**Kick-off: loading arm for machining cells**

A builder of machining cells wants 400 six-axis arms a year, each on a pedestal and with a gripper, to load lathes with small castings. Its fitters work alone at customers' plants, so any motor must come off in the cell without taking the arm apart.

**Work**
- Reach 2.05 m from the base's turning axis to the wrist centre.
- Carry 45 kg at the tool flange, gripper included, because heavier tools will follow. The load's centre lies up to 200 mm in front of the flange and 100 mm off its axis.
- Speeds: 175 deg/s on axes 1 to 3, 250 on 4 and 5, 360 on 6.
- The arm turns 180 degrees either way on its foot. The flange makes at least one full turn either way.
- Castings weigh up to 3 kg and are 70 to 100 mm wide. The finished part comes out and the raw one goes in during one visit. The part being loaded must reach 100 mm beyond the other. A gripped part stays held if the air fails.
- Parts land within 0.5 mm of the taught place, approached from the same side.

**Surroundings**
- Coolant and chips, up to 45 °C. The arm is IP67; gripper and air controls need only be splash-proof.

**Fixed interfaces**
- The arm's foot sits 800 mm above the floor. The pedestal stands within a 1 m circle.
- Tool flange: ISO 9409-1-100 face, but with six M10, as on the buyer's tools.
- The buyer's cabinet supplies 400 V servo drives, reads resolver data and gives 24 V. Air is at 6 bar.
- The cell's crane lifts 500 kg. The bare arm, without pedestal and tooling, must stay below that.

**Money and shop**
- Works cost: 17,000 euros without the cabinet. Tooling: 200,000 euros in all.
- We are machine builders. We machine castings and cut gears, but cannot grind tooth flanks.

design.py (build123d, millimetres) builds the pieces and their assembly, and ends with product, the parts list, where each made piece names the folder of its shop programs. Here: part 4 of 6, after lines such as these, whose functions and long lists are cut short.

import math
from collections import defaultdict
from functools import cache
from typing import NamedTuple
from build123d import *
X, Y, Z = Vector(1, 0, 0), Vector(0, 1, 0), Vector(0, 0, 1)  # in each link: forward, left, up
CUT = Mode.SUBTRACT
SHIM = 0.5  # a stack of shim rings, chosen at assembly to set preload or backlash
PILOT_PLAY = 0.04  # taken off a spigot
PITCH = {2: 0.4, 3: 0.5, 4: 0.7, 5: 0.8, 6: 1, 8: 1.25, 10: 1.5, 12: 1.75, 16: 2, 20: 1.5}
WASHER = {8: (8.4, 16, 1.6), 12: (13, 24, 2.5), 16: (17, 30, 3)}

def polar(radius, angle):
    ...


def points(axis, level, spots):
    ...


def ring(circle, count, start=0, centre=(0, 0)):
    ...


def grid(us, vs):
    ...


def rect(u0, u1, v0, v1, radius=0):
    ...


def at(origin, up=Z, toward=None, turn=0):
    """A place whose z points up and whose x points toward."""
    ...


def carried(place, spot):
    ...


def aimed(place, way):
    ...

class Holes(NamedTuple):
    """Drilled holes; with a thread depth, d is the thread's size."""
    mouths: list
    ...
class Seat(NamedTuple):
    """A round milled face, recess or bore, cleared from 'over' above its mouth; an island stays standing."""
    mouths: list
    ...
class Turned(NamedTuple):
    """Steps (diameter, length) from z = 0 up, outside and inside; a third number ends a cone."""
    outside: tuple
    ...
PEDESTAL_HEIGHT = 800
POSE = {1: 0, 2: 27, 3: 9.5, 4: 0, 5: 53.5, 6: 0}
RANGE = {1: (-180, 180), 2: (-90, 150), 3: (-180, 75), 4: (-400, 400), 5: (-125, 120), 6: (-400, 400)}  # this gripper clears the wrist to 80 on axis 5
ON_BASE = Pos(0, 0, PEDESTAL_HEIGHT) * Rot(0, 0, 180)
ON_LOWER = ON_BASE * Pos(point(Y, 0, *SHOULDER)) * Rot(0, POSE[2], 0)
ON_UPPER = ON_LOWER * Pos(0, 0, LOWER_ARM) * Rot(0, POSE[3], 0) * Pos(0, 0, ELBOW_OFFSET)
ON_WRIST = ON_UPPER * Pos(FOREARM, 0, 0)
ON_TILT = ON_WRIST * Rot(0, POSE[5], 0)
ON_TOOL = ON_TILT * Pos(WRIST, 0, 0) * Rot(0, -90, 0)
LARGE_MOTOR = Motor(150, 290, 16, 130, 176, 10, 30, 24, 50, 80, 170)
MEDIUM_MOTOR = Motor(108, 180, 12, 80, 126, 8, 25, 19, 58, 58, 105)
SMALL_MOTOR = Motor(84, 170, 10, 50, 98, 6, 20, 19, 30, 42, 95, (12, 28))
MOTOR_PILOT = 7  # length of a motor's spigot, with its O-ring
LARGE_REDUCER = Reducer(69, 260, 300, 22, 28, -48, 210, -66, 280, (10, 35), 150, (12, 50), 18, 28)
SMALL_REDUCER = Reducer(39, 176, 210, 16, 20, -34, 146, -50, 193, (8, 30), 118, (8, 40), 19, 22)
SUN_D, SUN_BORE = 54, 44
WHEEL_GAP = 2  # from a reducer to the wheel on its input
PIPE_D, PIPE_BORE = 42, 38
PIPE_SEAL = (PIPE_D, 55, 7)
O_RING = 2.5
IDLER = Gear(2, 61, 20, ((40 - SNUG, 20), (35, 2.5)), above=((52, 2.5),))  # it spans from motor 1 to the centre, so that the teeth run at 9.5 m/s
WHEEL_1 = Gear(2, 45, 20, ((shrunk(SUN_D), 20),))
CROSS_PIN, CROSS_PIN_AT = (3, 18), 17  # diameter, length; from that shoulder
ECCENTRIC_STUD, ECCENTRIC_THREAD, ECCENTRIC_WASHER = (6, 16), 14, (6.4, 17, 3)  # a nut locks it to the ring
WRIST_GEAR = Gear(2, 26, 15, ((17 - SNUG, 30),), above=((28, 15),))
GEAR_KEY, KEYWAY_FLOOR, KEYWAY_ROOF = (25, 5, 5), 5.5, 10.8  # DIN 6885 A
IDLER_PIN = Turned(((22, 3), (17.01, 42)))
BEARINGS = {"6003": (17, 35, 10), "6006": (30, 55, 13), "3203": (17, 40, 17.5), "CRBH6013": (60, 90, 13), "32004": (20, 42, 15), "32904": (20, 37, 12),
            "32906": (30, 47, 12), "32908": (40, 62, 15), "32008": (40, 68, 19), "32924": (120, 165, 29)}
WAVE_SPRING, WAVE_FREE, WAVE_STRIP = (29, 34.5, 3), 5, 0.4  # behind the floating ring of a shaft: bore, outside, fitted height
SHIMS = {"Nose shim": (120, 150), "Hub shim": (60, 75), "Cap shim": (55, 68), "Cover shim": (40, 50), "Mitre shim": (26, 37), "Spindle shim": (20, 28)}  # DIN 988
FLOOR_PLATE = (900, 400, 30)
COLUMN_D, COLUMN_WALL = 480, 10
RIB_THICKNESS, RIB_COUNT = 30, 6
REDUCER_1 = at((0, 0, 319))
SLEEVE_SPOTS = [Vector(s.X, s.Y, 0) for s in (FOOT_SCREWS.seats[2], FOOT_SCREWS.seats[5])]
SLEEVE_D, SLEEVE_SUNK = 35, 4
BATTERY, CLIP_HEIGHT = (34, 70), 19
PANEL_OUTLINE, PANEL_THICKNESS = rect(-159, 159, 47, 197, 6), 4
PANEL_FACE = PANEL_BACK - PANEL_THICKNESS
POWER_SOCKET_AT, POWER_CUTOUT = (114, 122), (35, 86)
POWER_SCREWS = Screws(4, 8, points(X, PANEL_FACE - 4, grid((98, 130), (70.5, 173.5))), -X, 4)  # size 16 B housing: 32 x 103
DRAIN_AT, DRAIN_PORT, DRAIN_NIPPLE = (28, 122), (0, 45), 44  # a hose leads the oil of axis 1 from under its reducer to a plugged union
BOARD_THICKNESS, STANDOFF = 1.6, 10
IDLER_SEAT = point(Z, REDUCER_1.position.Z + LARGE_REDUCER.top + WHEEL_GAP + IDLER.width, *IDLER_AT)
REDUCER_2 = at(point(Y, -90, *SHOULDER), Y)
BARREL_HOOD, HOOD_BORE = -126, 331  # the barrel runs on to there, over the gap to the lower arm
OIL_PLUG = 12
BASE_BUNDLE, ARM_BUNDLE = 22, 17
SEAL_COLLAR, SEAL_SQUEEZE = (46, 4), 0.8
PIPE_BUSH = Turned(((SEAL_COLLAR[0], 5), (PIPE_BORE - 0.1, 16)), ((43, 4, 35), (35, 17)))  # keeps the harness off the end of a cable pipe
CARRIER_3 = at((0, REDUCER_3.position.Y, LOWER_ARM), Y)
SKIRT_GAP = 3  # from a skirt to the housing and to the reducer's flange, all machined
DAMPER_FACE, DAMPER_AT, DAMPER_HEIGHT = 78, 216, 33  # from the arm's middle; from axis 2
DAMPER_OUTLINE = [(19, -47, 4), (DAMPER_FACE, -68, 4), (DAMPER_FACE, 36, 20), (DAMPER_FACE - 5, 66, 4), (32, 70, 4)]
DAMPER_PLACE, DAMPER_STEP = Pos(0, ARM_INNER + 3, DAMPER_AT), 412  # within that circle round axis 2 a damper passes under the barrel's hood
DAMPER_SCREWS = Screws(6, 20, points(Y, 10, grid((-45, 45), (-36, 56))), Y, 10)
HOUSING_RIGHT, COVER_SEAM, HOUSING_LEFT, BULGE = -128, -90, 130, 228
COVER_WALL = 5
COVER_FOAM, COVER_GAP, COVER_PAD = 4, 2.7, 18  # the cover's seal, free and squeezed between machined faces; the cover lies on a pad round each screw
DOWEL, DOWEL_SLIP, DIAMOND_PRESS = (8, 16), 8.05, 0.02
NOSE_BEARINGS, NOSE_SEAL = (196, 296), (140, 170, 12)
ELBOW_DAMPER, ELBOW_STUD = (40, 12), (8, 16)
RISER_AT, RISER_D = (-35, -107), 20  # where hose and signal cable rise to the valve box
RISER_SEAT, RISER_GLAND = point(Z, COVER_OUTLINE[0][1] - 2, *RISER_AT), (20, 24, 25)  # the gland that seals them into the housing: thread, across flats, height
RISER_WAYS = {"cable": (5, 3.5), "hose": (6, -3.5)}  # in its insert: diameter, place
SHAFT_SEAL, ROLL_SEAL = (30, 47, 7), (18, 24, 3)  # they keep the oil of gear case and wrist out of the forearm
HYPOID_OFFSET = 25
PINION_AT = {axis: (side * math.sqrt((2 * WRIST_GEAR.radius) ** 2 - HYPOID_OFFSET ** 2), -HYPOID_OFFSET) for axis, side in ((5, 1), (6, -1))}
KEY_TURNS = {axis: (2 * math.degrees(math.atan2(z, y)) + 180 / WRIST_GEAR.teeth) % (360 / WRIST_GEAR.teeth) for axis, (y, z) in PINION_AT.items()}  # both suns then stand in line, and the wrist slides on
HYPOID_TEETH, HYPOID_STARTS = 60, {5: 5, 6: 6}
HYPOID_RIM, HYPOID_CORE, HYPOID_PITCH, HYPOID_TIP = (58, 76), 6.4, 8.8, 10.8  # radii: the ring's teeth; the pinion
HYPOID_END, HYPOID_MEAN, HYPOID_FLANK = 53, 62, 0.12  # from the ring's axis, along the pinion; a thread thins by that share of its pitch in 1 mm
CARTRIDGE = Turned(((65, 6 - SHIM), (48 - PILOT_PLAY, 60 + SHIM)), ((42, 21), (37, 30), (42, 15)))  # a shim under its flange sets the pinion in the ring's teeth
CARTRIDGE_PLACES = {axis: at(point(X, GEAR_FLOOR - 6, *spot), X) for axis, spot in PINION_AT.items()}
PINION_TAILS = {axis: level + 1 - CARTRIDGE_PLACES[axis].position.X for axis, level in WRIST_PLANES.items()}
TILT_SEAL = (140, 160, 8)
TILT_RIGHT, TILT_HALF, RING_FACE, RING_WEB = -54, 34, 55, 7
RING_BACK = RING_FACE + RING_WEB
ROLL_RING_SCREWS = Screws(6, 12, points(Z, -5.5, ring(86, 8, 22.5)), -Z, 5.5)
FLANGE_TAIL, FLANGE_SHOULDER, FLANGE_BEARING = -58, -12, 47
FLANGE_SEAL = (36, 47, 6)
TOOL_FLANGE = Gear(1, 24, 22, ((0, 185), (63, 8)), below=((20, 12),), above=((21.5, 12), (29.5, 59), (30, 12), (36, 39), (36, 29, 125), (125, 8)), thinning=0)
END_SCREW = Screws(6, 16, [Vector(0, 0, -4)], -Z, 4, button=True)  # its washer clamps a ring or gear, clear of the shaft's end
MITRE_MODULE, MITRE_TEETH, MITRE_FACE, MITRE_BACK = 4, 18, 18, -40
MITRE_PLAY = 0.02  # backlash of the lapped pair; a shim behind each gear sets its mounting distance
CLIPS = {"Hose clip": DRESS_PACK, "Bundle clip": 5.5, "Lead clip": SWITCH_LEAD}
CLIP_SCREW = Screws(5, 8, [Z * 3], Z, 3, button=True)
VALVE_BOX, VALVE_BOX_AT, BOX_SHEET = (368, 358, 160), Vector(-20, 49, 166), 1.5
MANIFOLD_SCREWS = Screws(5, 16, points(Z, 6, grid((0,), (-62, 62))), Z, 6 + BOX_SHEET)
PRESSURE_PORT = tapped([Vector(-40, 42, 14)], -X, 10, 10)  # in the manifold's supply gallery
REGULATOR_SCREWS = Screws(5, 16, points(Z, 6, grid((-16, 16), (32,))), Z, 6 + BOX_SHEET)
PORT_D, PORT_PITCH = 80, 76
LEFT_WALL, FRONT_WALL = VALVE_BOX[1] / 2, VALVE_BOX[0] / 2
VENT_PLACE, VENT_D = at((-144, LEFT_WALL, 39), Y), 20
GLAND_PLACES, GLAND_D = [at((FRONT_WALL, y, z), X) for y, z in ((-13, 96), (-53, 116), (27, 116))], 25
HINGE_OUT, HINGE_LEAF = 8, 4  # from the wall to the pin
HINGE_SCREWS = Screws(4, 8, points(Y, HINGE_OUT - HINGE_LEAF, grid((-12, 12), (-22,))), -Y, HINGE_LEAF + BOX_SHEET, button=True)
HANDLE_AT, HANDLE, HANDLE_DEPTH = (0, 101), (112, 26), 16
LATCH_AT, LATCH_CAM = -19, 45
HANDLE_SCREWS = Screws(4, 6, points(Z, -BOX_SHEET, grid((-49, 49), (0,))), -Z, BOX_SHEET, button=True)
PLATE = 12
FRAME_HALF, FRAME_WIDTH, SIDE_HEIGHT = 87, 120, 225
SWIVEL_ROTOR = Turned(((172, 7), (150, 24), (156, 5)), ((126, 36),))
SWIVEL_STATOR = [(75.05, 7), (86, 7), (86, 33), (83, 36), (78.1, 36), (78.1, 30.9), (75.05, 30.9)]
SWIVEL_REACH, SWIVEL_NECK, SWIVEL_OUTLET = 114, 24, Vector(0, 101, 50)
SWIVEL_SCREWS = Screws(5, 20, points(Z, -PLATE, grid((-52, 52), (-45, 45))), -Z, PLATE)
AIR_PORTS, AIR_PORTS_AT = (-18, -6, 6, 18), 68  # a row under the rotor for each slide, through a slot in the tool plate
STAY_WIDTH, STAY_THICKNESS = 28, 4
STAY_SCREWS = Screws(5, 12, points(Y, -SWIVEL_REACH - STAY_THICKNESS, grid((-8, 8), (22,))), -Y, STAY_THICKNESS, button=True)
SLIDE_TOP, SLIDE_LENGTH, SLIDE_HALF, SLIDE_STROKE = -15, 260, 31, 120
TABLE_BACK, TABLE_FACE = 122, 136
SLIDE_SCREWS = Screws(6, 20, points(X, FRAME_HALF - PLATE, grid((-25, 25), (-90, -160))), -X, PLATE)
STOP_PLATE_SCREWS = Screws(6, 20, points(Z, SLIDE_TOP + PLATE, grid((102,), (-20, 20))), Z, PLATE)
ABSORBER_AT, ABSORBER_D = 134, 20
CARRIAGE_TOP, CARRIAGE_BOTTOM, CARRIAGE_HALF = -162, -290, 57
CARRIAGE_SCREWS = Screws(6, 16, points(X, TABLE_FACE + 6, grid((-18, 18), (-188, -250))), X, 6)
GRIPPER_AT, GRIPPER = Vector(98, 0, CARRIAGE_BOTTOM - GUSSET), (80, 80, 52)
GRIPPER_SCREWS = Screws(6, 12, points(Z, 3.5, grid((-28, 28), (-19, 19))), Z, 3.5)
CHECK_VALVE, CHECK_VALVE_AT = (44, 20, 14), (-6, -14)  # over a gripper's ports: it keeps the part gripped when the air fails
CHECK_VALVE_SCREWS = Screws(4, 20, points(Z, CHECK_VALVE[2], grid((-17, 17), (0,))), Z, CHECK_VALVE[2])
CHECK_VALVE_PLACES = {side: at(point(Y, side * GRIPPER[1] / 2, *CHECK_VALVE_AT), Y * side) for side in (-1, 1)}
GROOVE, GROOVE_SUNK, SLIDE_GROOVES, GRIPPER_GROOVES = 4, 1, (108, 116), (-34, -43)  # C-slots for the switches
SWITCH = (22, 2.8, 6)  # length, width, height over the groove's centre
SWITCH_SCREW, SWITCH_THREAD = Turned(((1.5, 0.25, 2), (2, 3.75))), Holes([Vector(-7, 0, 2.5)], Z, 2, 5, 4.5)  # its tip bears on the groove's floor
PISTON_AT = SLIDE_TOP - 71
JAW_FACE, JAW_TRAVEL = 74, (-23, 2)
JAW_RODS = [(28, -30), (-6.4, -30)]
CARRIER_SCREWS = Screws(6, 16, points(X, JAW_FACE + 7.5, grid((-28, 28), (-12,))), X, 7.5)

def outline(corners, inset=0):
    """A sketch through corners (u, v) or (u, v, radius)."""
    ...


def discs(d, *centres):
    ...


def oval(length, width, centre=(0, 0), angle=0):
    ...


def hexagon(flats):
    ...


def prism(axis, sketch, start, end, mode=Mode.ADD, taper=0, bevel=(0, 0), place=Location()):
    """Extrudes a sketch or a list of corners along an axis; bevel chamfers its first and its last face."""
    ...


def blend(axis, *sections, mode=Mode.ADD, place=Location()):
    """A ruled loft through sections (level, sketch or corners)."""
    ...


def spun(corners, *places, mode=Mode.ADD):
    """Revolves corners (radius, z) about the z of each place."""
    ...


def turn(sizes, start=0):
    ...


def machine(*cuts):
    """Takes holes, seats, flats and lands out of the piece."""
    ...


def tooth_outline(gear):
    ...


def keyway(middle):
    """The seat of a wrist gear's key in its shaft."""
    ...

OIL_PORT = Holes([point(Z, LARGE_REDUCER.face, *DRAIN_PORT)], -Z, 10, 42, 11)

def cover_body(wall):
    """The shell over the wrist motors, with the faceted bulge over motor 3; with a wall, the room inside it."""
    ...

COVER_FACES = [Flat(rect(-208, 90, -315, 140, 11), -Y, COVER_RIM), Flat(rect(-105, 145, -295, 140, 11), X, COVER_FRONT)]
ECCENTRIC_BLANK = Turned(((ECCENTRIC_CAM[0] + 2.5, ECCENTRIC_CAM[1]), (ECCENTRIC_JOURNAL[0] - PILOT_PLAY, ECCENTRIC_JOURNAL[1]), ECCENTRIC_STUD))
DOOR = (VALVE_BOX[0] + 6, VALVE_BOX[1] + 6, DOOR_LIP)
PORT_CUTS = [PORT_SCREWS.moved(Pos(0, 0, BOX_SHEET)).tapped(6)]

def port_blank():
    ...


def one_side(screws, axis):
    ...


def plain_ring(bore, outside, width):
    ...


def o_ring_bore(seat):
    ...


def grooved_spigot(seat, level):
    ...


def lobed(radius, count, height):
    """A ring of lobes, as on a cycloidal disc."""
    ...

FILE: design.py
def disc_levels(reducer):
    middle, thickness = (reducer.top + reducer.bottom) / 2, (reducer.top - reducer.bottom) / 5
    return middle - thickness, middle, middle + thickness


def crank_spots(reducer, start=0):
    return ring(0.62 * reducer.carrier, 3, start)


def reducer_case(reducer):
    r, R, (low, _, high) = reducer.carrier / 2 + 0.02, (reducer.body - PILOT_PLAY) / 2, disc_levels(reducer)
    with BuildPart() as case:  # with its main bearings and pin ring
        spun([(r, reducer.bottom), (R, reducer.bottom), (R, -reducer.flange), (reducer.flange_d / 2, -reducer.flange), (reducer.flange_d / 2, 0),
              *grooved_spigot(reducer.body, 6), (R, reducer.top - 1), (R - 1, reducer.top), (r, reducer.top)])
        prism(Z, lobed(r + 4, 30, 1.5), low, high, CUT)
        machine(reducer.case_screws.clear())
    return case.part


def reducer_carrier(reducer):
    r, sun, (low, _, high) = (reducer.carrier - PILOT_PLAY) / 2, SUN_D / 2 + 0.04, disc_levels(reducer)
    seal = reducer.face + PIPE_SEAL[2]
    with BuildPart() as carrier:
        spun([(PIPE_SEAL[1] / 2, reducer.face), (r - 1, reducer.face), (r, reducer.face + 1), (r, low), (SUN_BORE / 2, low), (SUN_BORE / 2, seal), (PIPE_SEAL[1] / 2, seal)])
        prism(Z, discs(reducer.carrier / 6, *crank_spots(reducer, 60)), low, high)
        spun(rect(sun, r, high, reducer.top - 1))
        machine(*carrier_threads(reducer))
    return carrier.part


def carrier_threads(reducer):
    holes = reducer.carrier_screws.tapped()
    return [holes._replace(depth=holes.thread - 1, thread=holes.thread - 2), *[OIL_PORT] * (reducer is LARGE_REDUCER)]


def cycloidal_disc(reducer):
    low, middle, _ = disc_levels(reducer)
    with BuildPart() as disc:  # drawn centred, clear of the pins
        prism(Z, lobed(reducer.carrier / 2, 29, 1.5), 0.6, middle - low - 0.6)
        prism(Z, discs(reducer.carrier / 6, *crank_spots(reducer)) + discs(reducer.carrier / 6 + 4, *crank_spots(reducer, 60)) + discs(SUN_D + 3), 0, middle - low, CUT)
    return disc.part


def reducer_crank(reducer):
    low, _, high = disc_levels(reducer)
    return plain_ring(0, reducer.carrier / 6, high - low)


def reducer_input(reducer):
    low, _, high = disc_levels(reducer)
    with BuildPart() as sun:  # its collar lies between the two plates of the carrier
        spun(rect(SUN_BORE / 2, SUN_D / 2, low + 0.3, reducer.top + WHEEL_GAP + WHEEL_1.width))
        spun(rect(SUN_BORE / 2, SUN_D / 2 + 1.2, low + 0.3, high - 0.2))
    return sun.part


def hypoid_pitch(axis):
    """From thread to thread along a pinion."""
    return 2 * math.pi * HYPOID_OFFSET / (HYPOID_TEETH - HYPOID_STARTS[axis] * HYPOID_MEAN / HYPOID_PITCH)


def hypoid_tooth(axis, height):
    """The outline that the turning pinion leaves of a ring's tooth, at that height from the pinion's axis."""
    reach, flanks = math.acos(height / HYPOID_TIP), []
    for radius in (HYPOID_RIM[0], sum(HYPOID_RIM) / 2, HYPOID_RIM[1]):
        swept = []
        for angle in (reach * k / 10 for k in range(-10, 11)):
            aside = math.asin((HYPOID_OFFSET + height * math.tan(angle)) / radius)
            middle = (HYPOID_TEETH * aside - HYPOID_STARTS[axis] * angle) / math.tau - (HYPOID_RIM[1] - radius * math.cos(aside)) / hypoid_pitch(axis)
            swept += [middle + side * (0.51 - HYPOID_FLANK * (height / math.cos(angle) - HYPOID_PITCH)) / 2 for side in (-1, 1)]
        flanks.append([Vector(polar(radius, teeth * math.copysign(360, PINION_AT[axis][0]) / HYPOID_TEETH)) for teeth in (max(swept), min(swept) + 1)])
    near, far = zip(*flanks)
    return Face(Wire([Edge.make_three_point_arc(*near), Edge.make_line(near[2], far[2]), Edge.make_three_point_arc(*far[::-1]), Edge.make_line(far[0], near[0])]))


def hypoid_ring(axis, *holes):
    pinion = RING_BACK - abs(PINION_AT[axis][0])
    root, tip, (inner, outer) = 2 * HYPOID_PITCH - HYPOID_CORE, 2 * HYPOID_PITCH - HYPOID_TIP, HYPOID_RIM
    with BuildPart() as tooth:
        blend(Z, (pinion - root - 0.1, hypoid_tooth(axis, HYPOID_TIP - 0.4)), *[(pinion - height, hypoid_tooth(axis, height)) for height in (HYPOID_PITCH, tip)])
    with BuildPart() as gear:
        spun([(36, 0), (55, 0), (55, -6), (outer + 0.3, -6), (outer + 0.3, pinion - root), (53, pinion - root), (52, RING_WEB), (36, RING_WEB)])
        machine(*holes)
        add([Rot(0, 0, math.copysign(POSE[5], PINION_AT[axis][0]) + 360 * k / HYPOID_TEETH) * tooth.part for k in range(HYPOID_TEETH)])
    return gear.part


def hypoid_pinion(axis):
    """In the frame of its cartridge, with the seat of its wrist gear below."""
    starts, origin, length = HYPOID_STARTS[axis], CARTRIDGE_PLACES[axis].position.X, HYPOID_RIM[1] - HYPOID_END
    tail, seat, head = PINION_TAILS[axis], WRIST_GEAR.blank.length, -HYPOID_RIM[1] - origin
    radii, edges = (HYPOID_CORE, HYPOID_PITCH, HYPOID_TIP), []
    for k in range(starts):
        rise, fall, following = ([polar(r, (n + side * (0.25 - HYPOID_FLANK * (r - HYPOID_PITCH) / 2)) * 360 / starts) for r in radii] for n, side in ((k, -1), (k, 1), (k + 1, -1)))
        edges += [Edge.make_three_point_arc(*corners) for corners in (rise, (rise[2], polar(HYPOID_TIP, k * 360 / starts), fall[2]), fall[::-1])] + [Edge.make_line(fall[0], following[0])]
    twist = math.copysign(360, PINION_AT[axis][0]) * length / (starts * hypoid_pitch(axis))
    with BuildPart() as pinion:
        turn(Turned(((17, seat), (20, CARTRIDGE.length - tail - seat), (26, 5), (22, head - CARTRIDGE.length - 5))), tail)
        machine(END_SCREW.moved(Pos(0, 0, tail)).tapped())
        prism(X, keyway(tail - 1 + seat / 2).corners, KEYWAY_FLOOR, KEYWAY_ROOF, CUT, place=Rot(0, 0, KEY_TURNS[axis]))
        add(Pos(0, 0, head) * Solid.extrude_linear_with_rotation(Face(Wire(edges)), (0, 0, 0), Z * length, twist))
    return pinion.part


def mitre_flank(height):
    """A point of the spherical involute on the heel of a tooth, that many modules above the pitch cone."""
    pitch_d, pitch_cone = MITRE_MODULE * MITRE_TEETH, math.pi / 4
    base, cone = math.asin(math.sin(pitch_cone) * math.cos(math.radians(20))), pitch_cone + math.atan(height * math.sqrt(2) / MITRE_TEETH)
    at_pitch, here = (math.acos(math.cos(a) / math.cos(base)) / math.sin(base) - math.acos(math.tan(base) / math.tan(a)) for a in (pitch_cone, max(cone, base)))
    half = (math.pi * MITRE_MODULE - MITRE_PLAY) / (2 * pitch_d) + at_pitch - here
    ray = Vector(math.sin(cone) * math.cos(half), math.sin(cone) * math.sin(half), -math.cos(cone))
    return ray * (pitch_d / (ray.X - ray.Z))


def mitre_section(share):
    """The outline of a tooth, at that share of the way from the apex to the heel."""
    flank = [mitre_flank(height) * share for height in (-1.35, -0.74, -0.65, -0.5, -0.25, 0, 0.3, 0.6, 0.95)]
    back = [Vector(p.X, -p.Y, p.Z) for p in flank]
    return Wire([Edge.make_spline(flank[1:]), Edge.make_line(flank[-1], back[-1]), Edge.make_spline(back[:0:-1]), *Wire.make_polygon([back[1], back[0], flank[0], flank[1]], close=False).edges()])


def mitre_gear(shank):
    """A mitre gear below its cone's apex, with a shank, or with a splined bore and a recess that carries its shim."""
    pitch, lean, recess = MITRE_MODULE * MITRE_TEETH / 2, math.sqrt(0.5), SHIMS["Mitre shim"][1] / 2 + 0.05
    toe = 1 - MITRE_FACE * lean / pitch
    tooth = Solid.make_loft([mitre_section(1), mitre_section(toe)], ruled=True)
    r, z = pitch - 1.25 * MITRE_MODULE * lean, -pitch - 1.25 * MITRE_MODULE * lean
    nose = [(0, FLANGE_SHOULDER - SHIM), (recess, FLANGE_SHOULDER - SHIM), (recess, FLANGE_SHOULDER + 1), (20, FLANGE_SHOULDER + 1), (20, FLANGE_SHOULDER - 3), (17, FLANGE_SHOULDER - 6), (17, z * toe)]
    hub = [(13, MITRE_BACK), (13, -75), (0, -75), (0, z * toe)] if shank else [(15.5, MITRE_BACK), (15.5, SHIM - FLANGE_BEARING), (0, SHIM - FLANGE_BEARING), *nose]
    with BuildPart() as gear:
        spun([(r * toe - 0.4, z * toe + 0.5), (r + 0.1, z - 0.1), (r - 0.3, MITRE_BACK), *hub])
        add([Rot(0, 0, 360 * k / MITRE_TEETH) * tooth for k in range(MITRE_TEETH)])
        if not shank:
            prism(Z, Face(tooth_outline(TOOL_FLANGE)), -FLANGE_BEARING, FLANGE_SHOULDER, CUT)
    return gear.part


def diamond_pin():
    d, length = DOWEL
    with BuildPart() as pin:  # relieved toward the spigot, so that it only clocks the tool, and captive between two blind holes
        turn(Turned(((d + DIAMOND_PRESS, length / 2), (d, length / 2))))
        prism(Z, discs(2 * d) - outline([(3, 0), (0, 6), (-3, 0), (0, -6)]), length / 2, length, CUT)
    return pin.part


def parallel_key():
    with BuildPart() as key:
        prism(Z, oval(*GEAR_KEY[:2]), 0, GEAR_KEY[2])
    return key.part


def plain_turned(sizes, start=0):
    with BuildPart() as piece:
        turn(sizes, start)
    return piece.part


def oil_plug():
    with BuildPart() as plug:
        spun([(0, -10), (OIL_PLUG / 2, -10), (OIL_PLUG / 2, 0), (10, 0), (10, 3), (9, 4), (0, 4)])
        prism(Z, hexagon(6), -2, 4, CUT)
    return plug.part


def breather():
    with BuildPart() as piece:
        spun([(0, -10), (OIL_PLUG / 2, -10), (OIL_PLUG / 2, 0), (23, 0), (23, 6), (19, 6), (19, 9), (22, 9), (22, 30, 12), (0, 30)])
    return piece.part


def shoulder_damper(side):
    screws = one_side(DAMPER_SCREWS, X * side)
    with BuildPart() as damper:
        prism(Y, [(side * x, z, r) for x, z, r in DAMPER_OUTLINE], 0, DAMPER_HEIGHT, bevel=(0, 2))
        prism(Y, discs(DAMPER_STEP, (0, -DAMPER_AT)), BARREL_HOOD - SKIRT_GAP - DAMPER_PLACE.position.Y, DAMPER_HEIGHT, CUT)
        machine(screws.sunk(DAMPER_HEIGHT), screws.clear())
    return damper.part


def elbow_damper():
    return plain_turned(Turned((ELBOW_STUD, ELBOW_DAMPER)), -ELBOW_STUD[1])


def cover_seal(front):
    """The strip on the cover's front edge, or the one on its rim, which butts against it."""
    with BuildPart() as shell:
        add(cover_body(0) - cover_body(COVER_WALL))
        prism(Y, rect(0, 90, 54, 97.5), 100, HOUSING_LEFT - COVER_WALL, CUT)  # the strip passes outside the scallop's screw
        machine(*COVER_FACES)
    with BuildPart() as seal:
        extrude(shell.faces().sort_by(Axis.X)[-1] if front else shell.faces().sort_by(Axis.Y)[0], COVER_FOAM)
        if not front:
            extrude(seal.faces().group_by(Axis.X)[-1], COVER_GAP, dir=X)
            fillet(seal.edges().filter_by(Axis.Z).group_by(Axis.X)[-1].group_by(Axis.Y)[0], COVER_GAP - 0.1)
    return seal.part


def cable_seal(bundle):
    return plain_turned(Turned((SEAL_COLLAR, (PIPE_BORE + 2, 18)), ((bundle + 6, 3, bundle), (bundle, 16), (bundle, 3, bundle + 6))), -SEAL_COLLAR[1])


def drain_nipple():
    with BuildPart() as nipple:
        turn(Turned(((10, 8), (15, DRAIN_NIPPLE)), ((4, DRAIN_NIPPLE + 8),)), -8)
        prism(Z, discs(20) - hexagon(13), DRAIN_NIPPLE - 10, DRAIN_NIPPLE, CUT)
    return nipple.part


def battery():
    with BuildPart() as pack:
        prism(Y, discs(BATTERY[0]), -BATTERY[1] / 2, BATTERY[1] / 2, bevel=(1, 1))
    return pack.part


def battery_clip():
    with BuildPart() as clip:  # drawn spread by the cell
        prism(Y, discs(BATTERY[0] + 1.6), -8, 8)
        prism(Y, rect(-8, 8, 0, CLIP_HEIGHT), -8, 8)
        prism(Y, discs(BATTERY[0]), -8, 8, CUT)
        prism(Y, [(0, 0), (-24, -20), (24, -20)], -8, 8, CUT)
    return clip.part


def power_socket():
    u, v = POWER_SOCKET_AT
    with BuildPart() as socket:
        prism(X, rect(u - 22, u + 22, v - 57, v + 57, 4), PANEL_FACE, PANEL_FACE - 4)
        prism(X, rect(u - 21, u + 21, v - 46, v + 46, 5), PANEL_FACE - 4, PANEL_FACE - 29)
        prism(Y, oval(74, 26, (PANEL_FACE - 36, v), 90), u - 25, u + 25)
        prism(X, rect(u - 17, u + 17, v - 42, v + 42, 3), PANEL_FACE - 12, PANEL_FACE - 52, CUT)
        prism(X, rect(u - 17, u + 17, v - 42, v + 42, 3), PANEL_FACE, PANEL_FACE + 18)
        machine(POWER_SCREWS.clear())
    return socket.part


def bulkhead(neck, wall, head, height, bore=0):
    """A socket, union, vent or gland whose shoulder sits on z = 0; its thread passes the wall."""
    with BuildPart() as piece:
        spun([(0, -wall - 8), (neck / 2, -wall - 8), (neck / 2, 0), (0.45 * head, 0), (0.45 * head, height, 2), (0, height)])
        prism(Z, hexagon(head), 0, 4)
        prism(Z, discs(bore or 0.7 * neck), -wall - 8 if bore else height - 5, height, CUT)
    return piece.part


def riser_gland():
    d, flats, height = RISER_GLAND
    with BuildPart() as gland:  # drawn tightened, its insert closed on cable and hose
        spun([(0, -8), (d / 2, -8), (d / 2, 0), (11, 0), (11, height, 4), (0, height)])
        for start, end in ((0, 5), (8, 18)):
            prism(Z, hexagon(flats) & discs(flats + 2.5), start, end)
        prism(Z, discs(15), -8, 12, CUT)
        for way, x in RISER_WAYS.values():
            prism(Z, discs(way, (x, 0)), 12, height, CUT)
    return gland.part


def lock_nut(d, flats=0, height=4):
    with BuildPart() as nut:
        prism(Z, hexagon(flats or d + 4), 0, height)
        prism(Z, discs(d), 0, height, CUT)
    return nut.part


def conduit_flange():
    with BuildPart() as flange:
        add(port_blank())
        spun([(0, 0), (PORT_D / 2 - 1, 0), (PORT_D / 2 - 1, 5), (26, 5), (26, 8), (17, 8), (17, 14), (0, 14)])
        machine(*PORT_CUTS, Holes(points(Z, 5, ring(62, 4)), Z, 4, 3))
    return flange.part


def swing_handle():
    length, width = HANDLE
    with BuildPart() as handle:
        prism(Z, rect(-length / 2, length / 2, -width / 2, width / 2, 5), 0, 8, bevel=(0, 1.5))
        prism(Z, rect(-41.6, 41.6, -9.6, 9.6, 3), 0, 0.1 - HANDLE_DEPTH)
        for stop in (rect(7, 13, 0, 9.6), rect(-20, -10, -9.6, -7)):  # of the cam
            prism(Z, stop, 0.1 - HANDLE_DEPTH, -HANDLE_DEPTH - 4, place=Pos(LATCH_AT, 0, 0))
        prism(Z, discs(16, (-40, 0)), 8, 10)
        prism(Z, discs(8.1, (LATCH_AT, 0)), -HANDLE_DEPTH, 8, CUT)
        machine(HANDLE_SCREWS.tapped(5))
    return handle.part


def latch_lever():
    with BuildPart() as lever:
        prism(Z, rect(-7, 67, -7, 7, 3), 8.05, 11)
        prism(Z, discs(8), -HANDLE_DEPTH, 11)
        prism(Z, hexagon(6), -HANDLE_DEPTH, -HANDLE_DEPTH - 4)
    return lever.part


def latch_cam():
    with BuildPart() as cam:  # its 20 degree ramp leads it under the keeper
        blend(Z, *[(-HANDLE_DEPTH - drop, oval(LATCH_CAM - 7 + width, width, (0, (LATCH_CAM - 7) / 2), 90)) for drop, width in ((0, 3), (2, 14), (4, 14))])
        prism(Z, discs(12), -HANDLE_DEPTH, -HANDLE_DEPTH - 4)
        prism(Z, hexagon(6), -HANDLE_DEPTH, -HANDLE_DEPTH - 4, CUT)
    return cam.part


def fixed_leaf():
    wall, face = HINGE_OUT, HINGE_OUT - HINGE_LEAF
    with BuildPart() as leaf:  # its bridge stops the open door
        prism(X, [(wall, -30), (wall, -4.5), (-1, -4.5), (-1, -11), (face, -14), (face, -30)], -20, 20)
        for side in (-1, 1):
            prism(X, discs(8) + outline(rect(-1, 3.5, -5, 0)), side * 10, side * 20)
        prism(X, discs(5), -10, 10)
        machine(HINGE_SCREWS.clear())
    return leaf.part


def door_leaf():
    with BuildPart() as leaf:
        prism(X, discs(8) + outline(rect(-1, HINGE_OUT + LEFT_WALL - DOOR[1] / 2, 0, 11)), -9.9, 9.9)
        prism(X, discs(5.1), -10, 10, CUT)
    return leaf.part


def clip_eye(name):
    return Vector(0, CLIPS[name] / 2 + 9, CLIPS[name] / 2 + CLIP_SCREW.grip)


def p_clip(name):
    _, y, z = clip_eye(name)
    with BuildPart() as clip:
        prism(X, discs(2 * z, (y, z)) + outline(rect(-7, y, 0, CLIP_SCREW.grip)), -6, 6)
        prism(X, discs(CLIPS[name], (y, z)), -6, 6, CUT)
        machine(CLIP_SCREW.clear())
    return clip.part


def swivel_rotor():
    with BuildPart() as rotor:
        turn(SWIVEL_ROTOR)
        prism(Z, discs(9, *grid((-AIR_PORTS_AT, AIR_PORTS_AT), AIR_PORTS)), 0, -PLATE - 4)  # push-in fittings
        machine(SWIVEL_SCREWS.tapped())
    return rotor.part


def swivel_stator():
    with BuildPart() as stator:  # its hoses and cable leave through one neck
        spun(SWIVEL_STATOR)
        prism(Z, [(-32, 76), (32, 76), (16, SWIVEL_REACH, 8), (-16, SWIVEL_REACH, 8)], 10, 30, bevel=(2, 2))
        prism(Z, discs(SWIVEL_NECK, (0, SWIVEL_OUTLET.Y)), 20, SWIVEL_OUTLET.Z, bevel=(0, 2))
        prism(Y, rect(-STAY_WIDTH / 2, STAY_WIDTH / 2, 14, 30, 2), -80, -SWIVEL_REACH)
        machine(STAY_SCREWS.tapped())
    return stator.part


def cylinder_switch():
    length, width, height = SWITCH
    with BuildPart() as switch:  # its set screw clamps it in the groove
        prism(X, discs(GROOVE) + outline(rect(-width / 2, width / 2, 0, 2.5)), -length / 2, length / 2)
        prism(Z, rect(3, length / 2, -2, 2), 2, height)
        machine(SWITCH_THREAD)
    return switch.part


def check_valve():
    length, width, height = CHECK_VALVE
    with BuildPart() as valve:
        prism(Z, rect(-length / 2, length / 2, -width / 2, width / 2, 2), 0, height)
        machine(CHECK_VALVE_SCREWS.clear())
    return valve.part


def pressure_switch():
    with BuildPart() as switch:
        turn(Turned(((PRESSURE_PORT.d, 8), (16, 34))), -8)
        prism(Z, hexagon(17), 0, 8)
    return switch.part


def valve_manifold():
    with BuildPart() as manifold:
        prism(Z, rect(-14, 14, -70, 70, 3), 0, 6)
        prism(Z, rect(-40, 40, -54, 54, 2), 0, 28)
        for y in (-39, -19, 1, 21):
            prism(Z, rect(-33, 33, y - 9, y + 9, 2), 28, 56)
            for side in (-1, 1):
                prism(Z, rect(side * 33, side * 55, y - 8, y + 8, 2), 32, 62)
        prism(Z, rect(-40, 40, 33, 54, 2), 28, 58)
        machine(MANIFOLD_SCREWS.clear(), PRESSURE_PORT)
    return manifold.part


def pressure_regulator():
    with BuildPart() as regulator:
        prism(Z, rect(-22, 22, -22, 40, 3), 0, 6)
        prism(Z, rect(-21, 21, -21, 21, 4), 6, 48)
        spun([(0, 48), (14, 48), (14, 62), (17, 62), (16, 92, 3), (0, 92)])
        prism(X, discs(38, (0, 28)), -21, -44)
        machine(REGULATOR_SCREWS.clear())
    return regulator.part


SLIDE_BOTTOM, SLIDE_BORES = SLIDE_TOP - SLIDE_LENGTH, grid((110,), (-10.5, 10.5))

def slide_rail(play):
    return [(TABLE_BACK - 1, -7 - play), (TABLE_BACK + 7 + play, -10 - play), (TABLE_BACK + 7 + play, 10 + play), (TABLE_BACK - 1, 7 + play)]


def slide_body():
    with BuildPart() as body:
        prism(Z, rect(FRAME_HALF, TABLE_BACK - 0.5, -SLIDE_HALF, SLIDE_HALF), SLIDE_BOTTOM, SLIDE_TOP)
        prism(Z, slide_rail(0), SLIDE_BOTTOM, SLIDE_TOP - 2)
        prism(Z, discs(20, *SLIDE_BORES), SLIDE_BOTTOM, SLIDE_TOP - 60, CUT)
        prism(Z, discs(GROOVE, *grid(SLIDE_GROOVES, (GROOVE_SUNK - SLIDE_HALF, SLIDE_HALF - GROOVE_SUNK))), SLIDE_BOTTOM, SLIDE_TOP, CUT)
        machine(SLIDE_SCREWS.tapped(), STOP_PLATE_SCREWS.tapped())
        machine(*[Seat(points(Y, side * SLIDE_HALF, grid((98,), (SLIDE_TOP - 30, SLIDE_BOTTOM + 30))), Y * side, 8, 2) for side in (-1, 1)])  # plugged side ports
    return body.part


def slide_table():
    with BuildPart() as table:
        prism(Z, rect(TABLE_BACK, TABLE_FACE, -SLIDE_HALF, SLIDE_HALF), SLIDE_BOTTOM - 1, SLIDE_TOP - 1)
        prism(Z, slide_rail(0.05), SLIDE_BOTTOM - 1, SLIDE_TOP, CUT)
        prism(Z, rect(FRAME_HALF + 2, TABLE_FACE, -SLIDE_HALF, SLIDE_HALF), SLIDE_BOTTOM - 12, SLIDE_BOTTOM - 1)
        prism(Z, discs(10, *SLIDE_BORES), SLIDE_BOTTOM - 1, PISTON_AT - 9)
        prism(Z, discs(19.9, *SLIDE_BORES), PISTON_AT - 9, PISTON_AT + 9)
        prism(X, rect(-26, 26, CARRIAGE_TOP + 2, CARRIAGE_TOP + 36, 2), TABLE_FACE, TABLE_FACE + 18, bevel=(0, 2))  # stop block
        machine(CARRIAGE_SCREWS.tapped(15), Seat(points(X, TABLE_FACE + 18, grid((-13, 13), (CARRIAGE_TOP + 19,))), X, 11, 5),
                Holes(points(X, TABLE_FACE, grid((-18, 18), (-40, -102))), X, 5, 8))
    return table.part


def shock_absorber():
    with BuildPart() as absorber:
        spun([(0, -1), (8, -1), (8, 0), (ABSORBER_D / 2, 0), (ABSORBER_D / 2, 96), (8, 100), (0, 100)])
    return absorber.part


GRIPPER_THREADS = [GRIPPER_SCREWS.tapped(), *[CHECK_VALVE_SCREWS.moved(place).tapped() for place in CHECK_VALVE_PLACES.values()]]


def gripper_body():
    length, width, height = GRIPPER
    with BuildPart() as body:
        prism(X, rect(-width / 2, width / 2, -height, 0, 3), -length / 2, length / 2)
        prism(X, discs(12.1, *[(side * y, z) for y, z in JAW_RODS for side in (-1, 1)]), -length, length, CUT)
        prism(X, discs(GROOVE, *grid((GROOVE_SUNK - width / 2, width / 2 - GROOVE_SUNK), GRIPPER_GROOVES)), -length, length, CUT)
        machine(*GRIPPER_THREADS)
    return body.part


def gripper_jaw():
    with BuildPart() as jaw:
        prism(X, rect(-38, 38, 1 - GRIPPER[2], -2, 3), JAW_FACE - 10, JAW_FACE)
        prism(X, discs(12, *JAW_RODS), -14, JAW_FACE - 10)
        machine(CARRIER_SCREWS.tapped(11))
    return jaw.part


# ---------------------------------------------------------------- list of pieces

ORANGE, LIGHT_ORANGE, OLIVE, BEIGE = "#b4501a paint", "#f47a30 paint", "#a0a050 paint", "#cdb59e paint"
IRON, CAST_ALUMINIUM, ALUMINIUM = "ductile iron", "aluminium A356", "aluminium 6061-T6"
MILD_STEEL, SHEET_STEEL, GEAR_STEEL, SHAFT_STEEL = "mild steel S235", "steel DC01", "case-hardening steel 16MnCr5", "alloy steel 42CrMo4"
MOTORS = {"Large motor": (LARGE_MOTOR, "AC servo motor 150 mm, 30 N m, 4500 rpm, 400 V, with resolver and 24 V brake 36 N m", (12000, 5000, 1800, 300)),
          "Medium motor": (MEDIUM_MOTOR, "AC servo motor 108 mm, 11 N m, 4500 rpm, 400 V, with resolver and 24 V brake 14 N m", (4900, 2000, 900, 90)),
          "Small motor": (SMALL_MOTOR, "AC servo motor 84 mm, 4.5 N m, 4500 rpm, 400 V, with resolver and 24 V brake 6 N m, its shaft bored for a plug-in pinion", (2450, 900, 450, 55))}
REDUCERS = {"Large reducer": (LARGE_REDUCER, "hollow cycloidal reducer 69:1, 3700 N m, with angular-contact main bearings for 7000 N m", (10500, 10500, 2400, 220, 400)),
            "Small reducer": (SMALL_REDUCER, "hollow cycloidal reducer 39:1, 1400 N m, with angular-contact main bearings for 2800 N m", (3900, 4200, 850, 80, 320))}
MOTOR_PARTS, REDUCER_PARTS = ("stator", "rotor", "brake", "resolver"), ("case", "carrier", "disc", "crank", "input")

pieces = {}
for material, finish, names in (
        (MILD_STEEL, OLIVE, "Floor plate, Column, Pedestal rib, Pedestal top"),
        (IRON, ORANGE, "Base, Frame, Lower arm"),
        (IRON, LIGHT_ORANGE, "Forearm tube, Wrist fork, Wrist side cover, Tilt housing"),
        (CAST_ALUMINIUM, ORANGE, "Base hood, Shoulder cap, Elbow cap, Elbow housing, Motor cover, Nose"),
        (SHEET_STEEL, ORANGE, "Bottom plate, Cable bridge, Bracket cover, Tie bracket"),
        (SHEET_STEEL, "#d80808 paint", "Battery hatch"),
        (MILD_STEEL, "zinc steel", "Connector plate"),
        (SHEET_STEEL, BEIGE, "Valve box, Box door, Latch keeper"),
        (MILD_STEEL, BEIGE, "Port plate"),
        (MILD_STEEL, "#707478 paint", "Cable guard, Hose bracket, Hose hook"),
        (MILD_STEEL, LIGHT_ORANGE, "Swivel stay"),
        ("steel C45", "#606468 paint", "Stop pin"),
        ("steel C45", LIGHT_ORANGE, "Bearing cap"),
        ("steel C45", "blackened steel", "Guide sleeve, Jaw carrier, Stop plate"),
        ("steel C45", "steel", "Cable pipe, Elbow cable pipe, Pinion cartridge, Cone spacer, Gear spacer, End washer"),
        (SHEET_STEEL, "steel", "Cartridge shim"),
        (SHAFT_STEEL, "steel", "Idler pin, Eccentric, Tilt shaft, Roll shaft, Roll hub, Tool flange"),
        (GEAR_STEEL, "steel", "Axis 1 pinion, Idler, Axis 1 wheel, Axis 2 pinion, Axis 2 wheel, Axis 3 pinion, Axis 3 wheel, Motor pinion, Tilt pinion, "
                              "Input wheel, Tilt wheel, Countershaft, Axis 4 wheel, Backlash ring, Wrist gear, Wrist sun gear"),
        (ALUMINIUM, "#b088c8 paint", "Right bracket, Left bracket, Adapter plate"),
        (ALUMINIUM, "#505254 paint", "Tool plate, Side plate, Tie plate"),
        (ALUMINIUM, "aluminium", "Carriage plate, Gusset, Mount plate"),
        (ALUMINIUM, "#504890 paint", "Finger"),
        (ALUMINIUM, "#6860a8 paint", "Finger pad"),
        ("acetal (POM)", "dark grey plastic", "Cable guide"),
        ("rubber NBR", "black rubber", "Hood gasket, Panel gasket, Button membrane"),
        ("foam", "black rubber", "Door seal, Hatch gasket"),
        ("FR4", "green plastic", "Measuring board, Brake release board")):
    for name in names.split(", "):
        pieces[name] = {"folder": name.lower().replace(" ", "_"), "material": material, "finish": finish}
pieces["Eccentric"]["threads"] = [{"male": True, "d": ECCENTRIC_STUD[0], "pitch": PITCH[ECCENTRIC_STUD[0]], "from": Z * ECCENTRIC_BLANK.length, "to": Z * (ECCENTRIC_BLANK.length - ECCENTRIC_THREAD)}]
pieces["Stop plate"]["threads"] = [{"male": False, "d": ABSORBER_D, "pitch": PITCH[ABSORBER_D], "from": (ABSORBER_AT, 0, SLIDE_TOP + PLATE), "to": (ABSORBER_AT, 0, SLIDE_TOP)}]


def buy(name, title, finish="steel", grams=0, material="", tapped_by=(), thread=None):
    """Lists a bought part; thread is (d, from z, to z) on its own axis, with a negative d for a nut."""
    threads = [{"male": False, "d": h.d, "pitch": PITCH[h.d], "from": m, "to": m - h.up * h.thread} for h in tapped_by for m in h.mouths]
    if thread:
        d, start, end = thread
        threads.append({"male": d > 0, "d": abs(d), "pitch": PITCH.get(abs(d), 1.5), "from": Z * start, "to": Z * end})
    entry = {"bought": title, "finish": finish, "grams": grams, "material": material, "threads": threads}
    pieces[name] = {key: value for key, value in entry.items() if value}


for name, (motor, title, grams) in MOTORS.items():
    for part, finish, weight in zip(MOTOR_PARTS, (ORANGE if motor is LARGE_MOTOR else "black paint", "steel", "blackened steel", "copper"), grams):
        buy(f"{name} {part}", title, finish, weight)
    buy(f"{name} O-ring", f"ORING {o_ring_bore(motor.pilot)}x{O_RING}", "black rubber", material="rubber NBR")
buy("Large motor lid", MOTORS["Large motor"][1], ORANGE, 700)
for name, (reducer, title, grams) in REDUCERS.items():
    for part, weight in zip(REDUCER_PARTS, grams):
        buy(f"{name} {part}", title, "blackened steel" if part == "case" else "steel", weight, tapped_by=carrier_threads(reducer) * (part == "carrier"))
    buy(f"{name} O-ring", f"ORING {o_ring_bore(reducer.body)}x{O_RING}", "black rubber", material="rubber NBR")
for name, sizes in BEARINGS.items():
    kind = "double-row angular-contact ball" if name == "3203" else {"6": "ball", "3": "tapered roller", "C": "crossed roller"}[name[0]]
    for part in ("inner", "outer"):
        buy(f"Bearing {name} {part} ring", "{} bearing {}, {} x {} x {}".format(kind, name, *sizes))
for name, sizes in SHIMS.items():
    buy(name, "stack of shim rings DIN 988, {} x {}".format(*sizes))
for name, sizes in (("Pipe seal", PIPE_SEAL), ("Nose seal", NOSE_SEAL), ("Tilt seal", TILT_SEAL), ("Flange seal", FLANGE_SEAL), ("Shaft seal", SHAFT_SEAL), ("Roll seal", ROLL_SEAL)):
    buy(name, "radial shaft seal {} x {} x {}".format(*sizes), "#a04c20 plastic", material="rubber FKM")
for axis, starts in HYPOID_STARTS.items():
    title = f"hypoid reducer gear set {HYPOID_TEETH // starts}:1, lapped as a pair"
    buy(f"Axis {axis} hypoid ring gear", title, grams=1000, tapped_by=[ROLL_RING_SCREWS.tapped(RING_WEB)] * (axis == 6))
    buy(f"Axis {axis} hypoid pinion", title, grams=320, tapped_by=[END_SCREW.moved(Pos(0, 0, PINION_TAILS[axis])).tapped()])
for name in ("Driving mitre gear", "Driven mitre gear"):
    buy(name, f"hardened mitre gear, module {MITRE_MODULE}, {MITRE_TEETH} teeth, lapped as a pair to {MITRE_PLAY} mm of backlash, " + ("with shank" if "Driving" in name else "splined bore"))
buy("Cross pin", "coiled spring pin ISO 8750 {} x {}".format(*CROSS_PIN), "blackened steel", material="spring steel")
buy("Gear key", "parallel key DIN 6885 A 5 x 5 x 25")
buy("Wave spring", f"wave spring washer for a 35 mm bearing, {WAVE_FREE} mm free, 90 N at {WAVE_SPRING[2]} mm", material="spring steel")
buy("Sealing cap", "end cap seal 37 x 7", "black rubber", material="rubber NBR")
buy("Dowel", "ISO2338 {}x{}".format(*DOWEL))
buy("Standoff", f"self-clinching standoff M3 x {STANDOFF}", "zinc steel", thread=(-3, STANDOFF, 0))
buy("Oil plug", f"oil plug M{OIL_PLUG} with captive seal", "#8c3c14 paint", thread=(OIL_PLUG, 0, -10))
buy("Filler plug", f"oil filler plug M{OIL_PLUG} with captive seal", "#d80808 paint", thread=(OIL_PLUG, 0, -10))
buy("Riser sleeve", f"rubber cable sleeve 15 x {RISER_D}", "black rubber", material="rubber EPDM")
buy("Riser gland", "cable gland M20 x 1.5, IP68, with O-ring and sealing insert for 5 and 6 mm", "chrome", 45, thread=(RISER_GLAND[0], 0, -8))
buy("Breather", f"membrane breather M{OIL_PLUG}, IP67", "dark grey plastic", 60, thread=(OIL_PLUG, 0, -10))
buy("Stop bush", "elastic bush 43 x 68 x 38", "black rubber", material="rubber NBR")
for name in ("Front damper", "Rear damper"):
    buy(name, f"polyurethane buffer on a steel foot, 50 x 140, {name.split()[0].lower()}", ORANGE, 340, "TPU")
buy("Elbow damper", "polyurethane buffer 40 x 12 on a steel plate, with stud M8", ORANGE, 45, "TPU", thread=(ELBOW_STUD[0], 0, -ELBOW_STUD[1]))
buy("Needle bearing", "drawn cup needle roller bearing HK 4012, 40 x 47 x 12")
for name in ("Cover rim seal", "Cover front seal"):
    buy(name, f"closed-cell EPDM foam strip {COVER_WALL} x {COVER_FOAM}, self-adhesive, cut for the {name.split()[1]}", "black rubber", 5, "foam")
buy("Pipe bush", f"flared cable bush for a {PIPE_BORE} mm bore", "dark grey plastic", material="PA6")
for name, bundle in (("Base cable seal", BASE_BUNDLE), ("Arm cable seal", ARM_BUNDLE)):
    buy(name, f"split cable sealing insert {bundle} x {PIPE_BORE}, with gel between the wires", "black rubber", material="rubber NBR")
buy("Drain nipple", "long push-in nipple M10 for 6 mm hose, with captive seal", "chrome", 45, thread=(10, 0, -8))
buy("Port plug", "sealing grub screw M10 x 8", thread=(10, 8, 0))
buy("Battery", "lithium primary battery pack 3.6 V 17 Ah, fused, with JST XH socket", "blue plastic", 120)
buy("Battery clip", "spot-weld pipe clip 34 x 16", "#d80808 paint", material=SHEET_STEEL)
buy("Diamond pin", "hardened diamond locating pin {} x {}, shank p6".format(*DOWEL))
buy("Eccentric washer", "thick washer DIN 7349, {} x {} x {}".format(*ECCENTRIC_WASHER))
buy("Eccentric nut", "ISO4032 M6")
buy("Earth nut", "ISO4032 M5")
buy("Bracket nut", "ISO4032 M5")
buy("Clinch nut", "CLINCH M4")
buy("Power socket", "heavy-duty modular panel socket, size 16 B, 500 V: 8 contacts 40 A, 24 contacts 16 A and two earth terminals", "dark grey paint", 260)
for name, title, d, wall, finish in (("Signal socket", "M23 panel socket, 12 pins", 20, PANEL_THICKNESS, "chrome"), ("Air inlet", "bulkhead push-in union for 6 mm hose", 14, PANEL_THICKNESS, "chrome"),
                                     ("Drain union", "bulkhead push-in union for 6 mm hose, with blanking plug", 14, PANEL_THICKNESS, "chrome"),
                                     ("Box vent", "vent plug M20", VENT_D, BOX_SHEET, BEIGE), ("Hose gland", "cable gland M25 with multi-hole insert", GLAND_D, BOX_SHEET, "dark grey plastic"),
                                     ("Spare gland", "cable gland M25 with blanking insert", GLAND_D, BOX_SHEET, "dark grey plastic")):
    buy(name, title, finish, 30, thread=(d, 0, -wall - 8))
    buy(f"Lock nut M{d}", f"lock nut M{d} x 1.5", "chrome", thread=(-d, 0, 4))
buy("Conduit flange", "conduit flange 92 x 92 with blanking cap", "aluminium", 140, tapped_by=PORT_CUTS)
HANDLE_TITLE = "locking swing handle with quarter-turn cam latch"
buy("Swing handle", HANDLE_TITLE, "dark grey paint", 70, tapped_by=[HANDLE_SCREWS.tapped(5)])
buy("Latch lever", HANDLE_TITLE, "dark grey paint", 30)
buy("Latch cam", HANDLE_TITLE, "zinc steel", 20)
for name in ("Hinge wall leaf", "Hinge door leaf"):
    buy(name, "enclosure hinge 180 degrees, one leaf to weld on", BEIGE, material="steel")
buy("Valve manifold", "valve manifold with four bistable 5/2 solenoid valves 24 V 1 W, flow controls and sensor inputs", "aluminium", 1100, tapped_by=[PRESSURE_PORT])
buy("Pressure switch", "electronic pressure sensor 24 V PNP, set to 4.5 bar, M10 with captive seal, with lead", "chrome", 40, thread=(PRESSURE_PORT.d, 0, -8))
buy("Pressure regulator", "pressure regulator 0.5 to 8 bar with gauge", "grey plastic", 300)
SLIDE_TITLE, GRIPPER_TITLE = "air cylinder with guided table, twin 20 mm bores, 120 mm stroke, two air ways through its rods", "parallel gripper: air cylinder with twin 25 mm bores, its jaws tied by rack and pinion"
buy("Slide body", SLIDE_TITLE, "aluminium", 1400, tapped_by=[SLIDE_SCREWS.tapped(), STOP_PLATE_SCREWS.tapped()])
buy("Slide table", SLIDE_TITLE, "#505254 paint", 900, tapped_by=[CARRIAGE_SCREWS.tapped(14)])
buy("Shock absorber", "shock absorber M20 x 1.5", "blackened steel", 180, thread=(ABSORBER_D, 96, 0))
for name, bundle in CLIPS.items():
    buy(name, f"rubber-lined P-clip {math.ceil(bundle)} x 12", "zinc steel", round(2 + 0.4 * bundle))
buy("Slide switch", "magnetic proximity sensor for a 4 mm C-slot, 24 V PNP, IP67, with robot lead and M8 plug", "black plastic", 3, tapped_by=[SWITCH_THREAD])
buy("Gripper switch", "magnetic proximity sensor for a 4 mm C-slot with two taught points, 24 V PNP, IP67, with robot lead and M8 plug", "black plastic", 3, tapped_by=[SWITCH_THREAD])
SWIVEL_TITLE = "hollow rotary union with slip ring, 126 mm bore: 8 air ways 8 bar and 10 rings 2 A, with hose and cable tails"
buy("Swivel rotor", SWIVEL_TITLE, "#505254 paint", 800, tapped_by=[SWIVEL_SCREWS.tapped()])
buy("Swivel stator", SWIVEL_TITLE, "#505254 paint", 600, tapped_by=[STAY_SCREWS.tapped()])
buy("Switch screw", "ISO4026 M2x4")
buy("Check valve", "double pilot-operated check valve, flanged, with O-rings and 4 mm push-in ports", "aluminium", 45)
buy("Gripper body", GRIPPER_TITLE, "#909294 paint", 900, tapped_by=GRIPPER_THREADS)
buy("Gripper jaw", GRIPPER_TITLE, "#505254 paint", 250, tapped_by=[CARRIER_SCREWS.tapped(10)])


# ---------------------------------------------------------------- assembly, step by step

class Link(NamedTuple):
    """A moving body, and the frame in which its pieces are placed."""
    body: str
    frame: Location

    def within(self, place):
        return self._replace(frame=self.frame * place)

    def turning(self, body):
        return self._replace(body=body)


# Metal faces that hold oil in or water out (nose, wrist, caps, covers, bottom and port plates) are closed on flange sealant, which is no piece
places, bodies = defaultdict(list), defaultdict(list)
joins, joints, couples, order = [], [], [], []


class Bench:
    """A sub-assembly, or the product itself: each call adds copies and the step that fits them."""

    def __init__(self, name=None):
        self.name, self.steps = name, [] if name else order

    def step(self, link, names, way=None, travel=0, **words):
        self.steps.append({"put": names, **({"from": aimed(link.frame, way), "travel": travel} if way else {}), **words})

    def put(self, link, piece, where=Location(), way=None, travel=60, words=None, **joined):
        names = [add_copy(link, piece, place) for place in (where if isinstance(where, list) else [where])]
        self.step(link, names, way, travel, **(words or {}))
        joins.extend([name, other, how] for name in names for how, others in joined.items() for other in others.split(", "))
        return names[-1]

    def mount(self, link, group, way, travel, **words):
        order.append({"group": group.name, "steps": group.steps})
        self.step(link, ["@" + group.name], way, travel, **words)

    def screw(self, link, screws, aside=None, spare=10):
        d, length, lift = screws.d, screws.length, WASHER[screws.d][2] if screws.washers else 0
        way, words = (screws.up, None) if aside is None else (None, {"path": [aimed(link.frame, v) for v in (screws.up * (length + spare), aside)]})
        if screws.washers:
            pieces[f"Washer M{d}"] = {"bought": f"ISO7089 M{d}"}
            self.put(link, f"Washer M{d}", [at(s, screws.up) for s in screws.seats], way, 20, words)
        name = f"{'Button' if screws.button else 'Cap'} screw M{d}x{length}" + ", thread lock" * screws.locked
        pieces[name] = {"bought": f"{'ISO7380' if screws.button else 'ISO4762'} M{d}x{length}"}
        return self.put(link, name, [at(s + screws.up * lift, screws.up) for s in screws.seats], way, length + 2, words)

    def bearing(self, link, name, place, inner_body, way, housing=None, travel=40):
        """Presses a bearing into its housing (with none, its outer ring floats), and gives its inner ring's name."""
        outer, inner = add_copy(link, f"Bearing {name} outer ring", place), add_copy(link.turning(inner_body), f"Bearing {name} inner ring", place)
        self.step(link, [outer, inner], way, travel)
        joins.extend([[outer, housing, "press"]] * bool(housing))  # push fits, shut in by shoulders and caps, are drawn at their nominal size
        return inner


def add_copy(link, piece, place=Location()):
    places[piece].append(link.frame * place)
    bodies[link.body].append(f"{piece}-{len(places[piece])}")
    return bodies[link.body][-1]


def press(piece, *others):
    joins.extend([other, piece, "press"] for other in others)


def joint(name, link, moves, spot, axis, kind="hinge", **words):
    joints.append({"name": name, "type": kind, "on": link.body, "moves": moves, "at": carried(link.frame, spot), "axis": aimed(link.frame, axis), **words})


def couple(follows, drive, ratio, *between, **words):
    couples.append({"follows": follows, "drive": drive, "ratio": ratio, "between": between, **words})


def meshing(gear, centre, up, mate, mate_place):
    """The place of a gear at that centre, turned so that its teeth enter its mate's gaps."""
    line = mate_place.position - centre
    line -= up * line.dot(up)
    tooth = aimed(mate_place, X)
    lead = math.degrees(math.atan2((-line).cross(tooth).dot(up), (-line).dot(tooth)))
    return at(centre, up, line, (180 - lead * mate.teeth) / gear.teeth)


def fit_reducer(bench, link, axis, size, place, carrier, housing, toward):
    """Cable pipe, reducer and centre wheel of a main axis; gives the wheel's place."""
    reducer, case = REDUCERS[size][0], link.within(place)
    sun, unit = case.turning(f"reducer {axis} input"), Bench(f"reducer {axis}")
    low, middle, _ = disc_levels(reducer)
    pipe = bench.put(case, "Cable pipe" if reducer is LARGE_REDUCER else "Elbow cable pipe", Pos(0, 0, reducer.face - 3), -Z, 130, press=housing)
    parts = [add_copy(sun, f"{size} input"), add_copy(carrier, f"{size} carrier"), add_copy(case, f"{size} case"),
             *[add_copy(carrier, f"{size} disc", Pos(0, 0, z)) for z in (low, middle)], *[add_copy(carrier, f"{size} crank", Pos(*spot, low)) for spot in crank_spots(reducer)]]
    unit.step(case, parts)
    wheel_place = at(carried(place, Z * (reducer.top + WHEEL_GAP)), aimed(place, Z), toward)
    unit.put(link.turning(sun.body), f"Axis {axis} wheel", wheel_place, aimed(place, Z), 30, press=parts[0])
    unit.put(case, f"{size} O-ring", Pos(0, 0, 6), words={"in_place": "opened"})
    unit.put(carrier, "Pipe seal", at(Z * (reducer.face + PIPE_SEAL[2]), -Z), -Z, 20, press=parts[1])
    bench.mount(case, unit, -Z, 130)
    bench.screw(case, reducer.case_screws)
    bench.put(case, "Pipe bush", Pos(0, 0, reducer.face - 3 - PIPE_BUSH.outside[0][1]), -Z, 30, glue=pipe)
    joint(sun.body, case, sun.body, Z * reducer.top, Z)
    couple(sun.body, f"axis {axis}", reducer.ratio, *parts[:2], unit=True)
    return wheel_place


def fit_motor(bench, link, axis, size, place, pinion_name, pinion, level, wheel_name, wheel, wheel_place, wheel_joint):
    """A motor with its pinion, the teeth starting at that level above its flange."""
    motor, stator, unit, up = MOTORS[size][0], link.within(place), Bench(f"motor {axis} with pinion"), aimed(place, Z)
    rotor = link.turning(f"motor {axis}").within(meshing(pinion, place.position, up, wheel, wheel_place))
    parts = [add_copy(rotor if part == "rotor" else stator, f"{size} {part}") for part in MOTOR_PARTS + ("lid",) * (motor is LARGE_MOTOR)]
    unit.step(stator, parts)
    gear = unit.put(rotor, pinion_name, Pos(0, 0, level), Z, 60, press=parts[1])  # the tool holds the shaft by its centre thread or in a collet, which spares the bearings; that thread is left out
    if motor.socket:
        unit.put(rotor, "Cross pin", at((-CROSS_PIN[1] / 2, 0, motor.shaft_length - CROSS_PIN_AT), X), X, 60, press=parts[1])
    unit.put(stator, f"{size} O-ring", Pos(0, 0, MOTOR_PILOT / 2), words={"in_place": "opened"})
    bench.mount(stator, unit, -Z, 110)
    bench.screw(stator, motor.screws)
    joint(rotor.body, link, rotor.body, place.position, aimed(wheel_place, Z))
    couple(rotor.body, wheel_joint, -wheel.teeth / pinion.teeth, gear, wheel_name)  # motors 5 and 6 also turn with axis 4, which carries their shafts round
    motors[axis] = parts[:2]


motors = {}
base, frame, lower_arm, housing = Link("base", ON_BASE), Link("frame", ON_BASE), Link("lower arm", ON_LOWER), Link("elbow housing", ON_UPPER)
forearm, fork, tilt, tool = Link("forearm", ON_UPPER), Link("forearm", ON_WRIST), Link("tilt housing", ON_TILT), Link("tool", ON_TOOL)
for number, (link, moves, spot, axis) in enumerate(((base, frame, REDUCER_1.position, Z), (frame, lower_arm, REDUCER_2.position, Y), (lower_arm, housing, CARRIER_3.position, Y),
                                                    (housing, forearm, X * NOSE_BEARINGS[1], X), (fork, tilt, Vector(), Y), (tilt, tool, X * FLANGE_BEARING, X)), 1):
    joint(f"axis {number}", link, moves.body, spot, axis, range=[end - POSE[number] for end in RANGE[number]])

# pedestal
robot = Bench()
robot.put(base, "Floor plate", Pos(0, 0, -PEDESTAL_HEIGHT))
robot.put(base, "Column", Pos(0, 0, FLOOR_PLATE[2] - PEDESTAL_HEIGHT), Z, weld="Floor plate-1")
robot.put(base, "Pedestal top", way=Z, weld="Column-1")
for k in range(RIB_COUNT):
    robot.put(base.within(Rot(0, 0, 360 * (k + 0.5) / RIB_COUNT)), "Pedestal rib", at((COLUMN_D / 2, RIB_THICKNESS / 2, FLOOR_PLATE[2] - PEDESTAL_HEIGHT), -Y), X, 220,
              weld="Column-1, Floor plate-1, Pedestal top-1")
robot.put(base, "Guide sleeve", [Pos(s - Z * SLEEVE_SUNK) for s in SLEEVE_SPOTS], Z)

# base and frame
turntable, foot, floor = Bench("turntable"), Bench("foot"), Bench("bottom plate")
turntable.put(frame, "Frame")
idler_unit, idler = Bench("idler"), frame.turning("idler")
IDLER_PLACE = meshing(IDLER, IDLER_SEAT - Z * IDLER.width, Z, WHEEL_1, at((0, 0, 0), Z, -X))
idler_unit.put(idler, "Idler", IDLER_PLACE)
race = idler_unit.bearing(idler, "3203", at(IDLER_SEAT, -Z), "frame", -Z, "Idler-1")
turntable.mount(frame, idler_unit, None, 0, path=[aimed(ON_BASE, v) for v in (-Z * 3.5, X * 70, -Z * 120)])
turntable.put(frame, "Idler pin", Pos(IDLER_SEAT - Z * (BEARINGS["3203"][2] + IDLER_PIN.outside[0][1])), -Z, 140, press=f"Frame-1, {race}")
joint("idler", frame, "idler", IDLER_PLACE.position, Z)
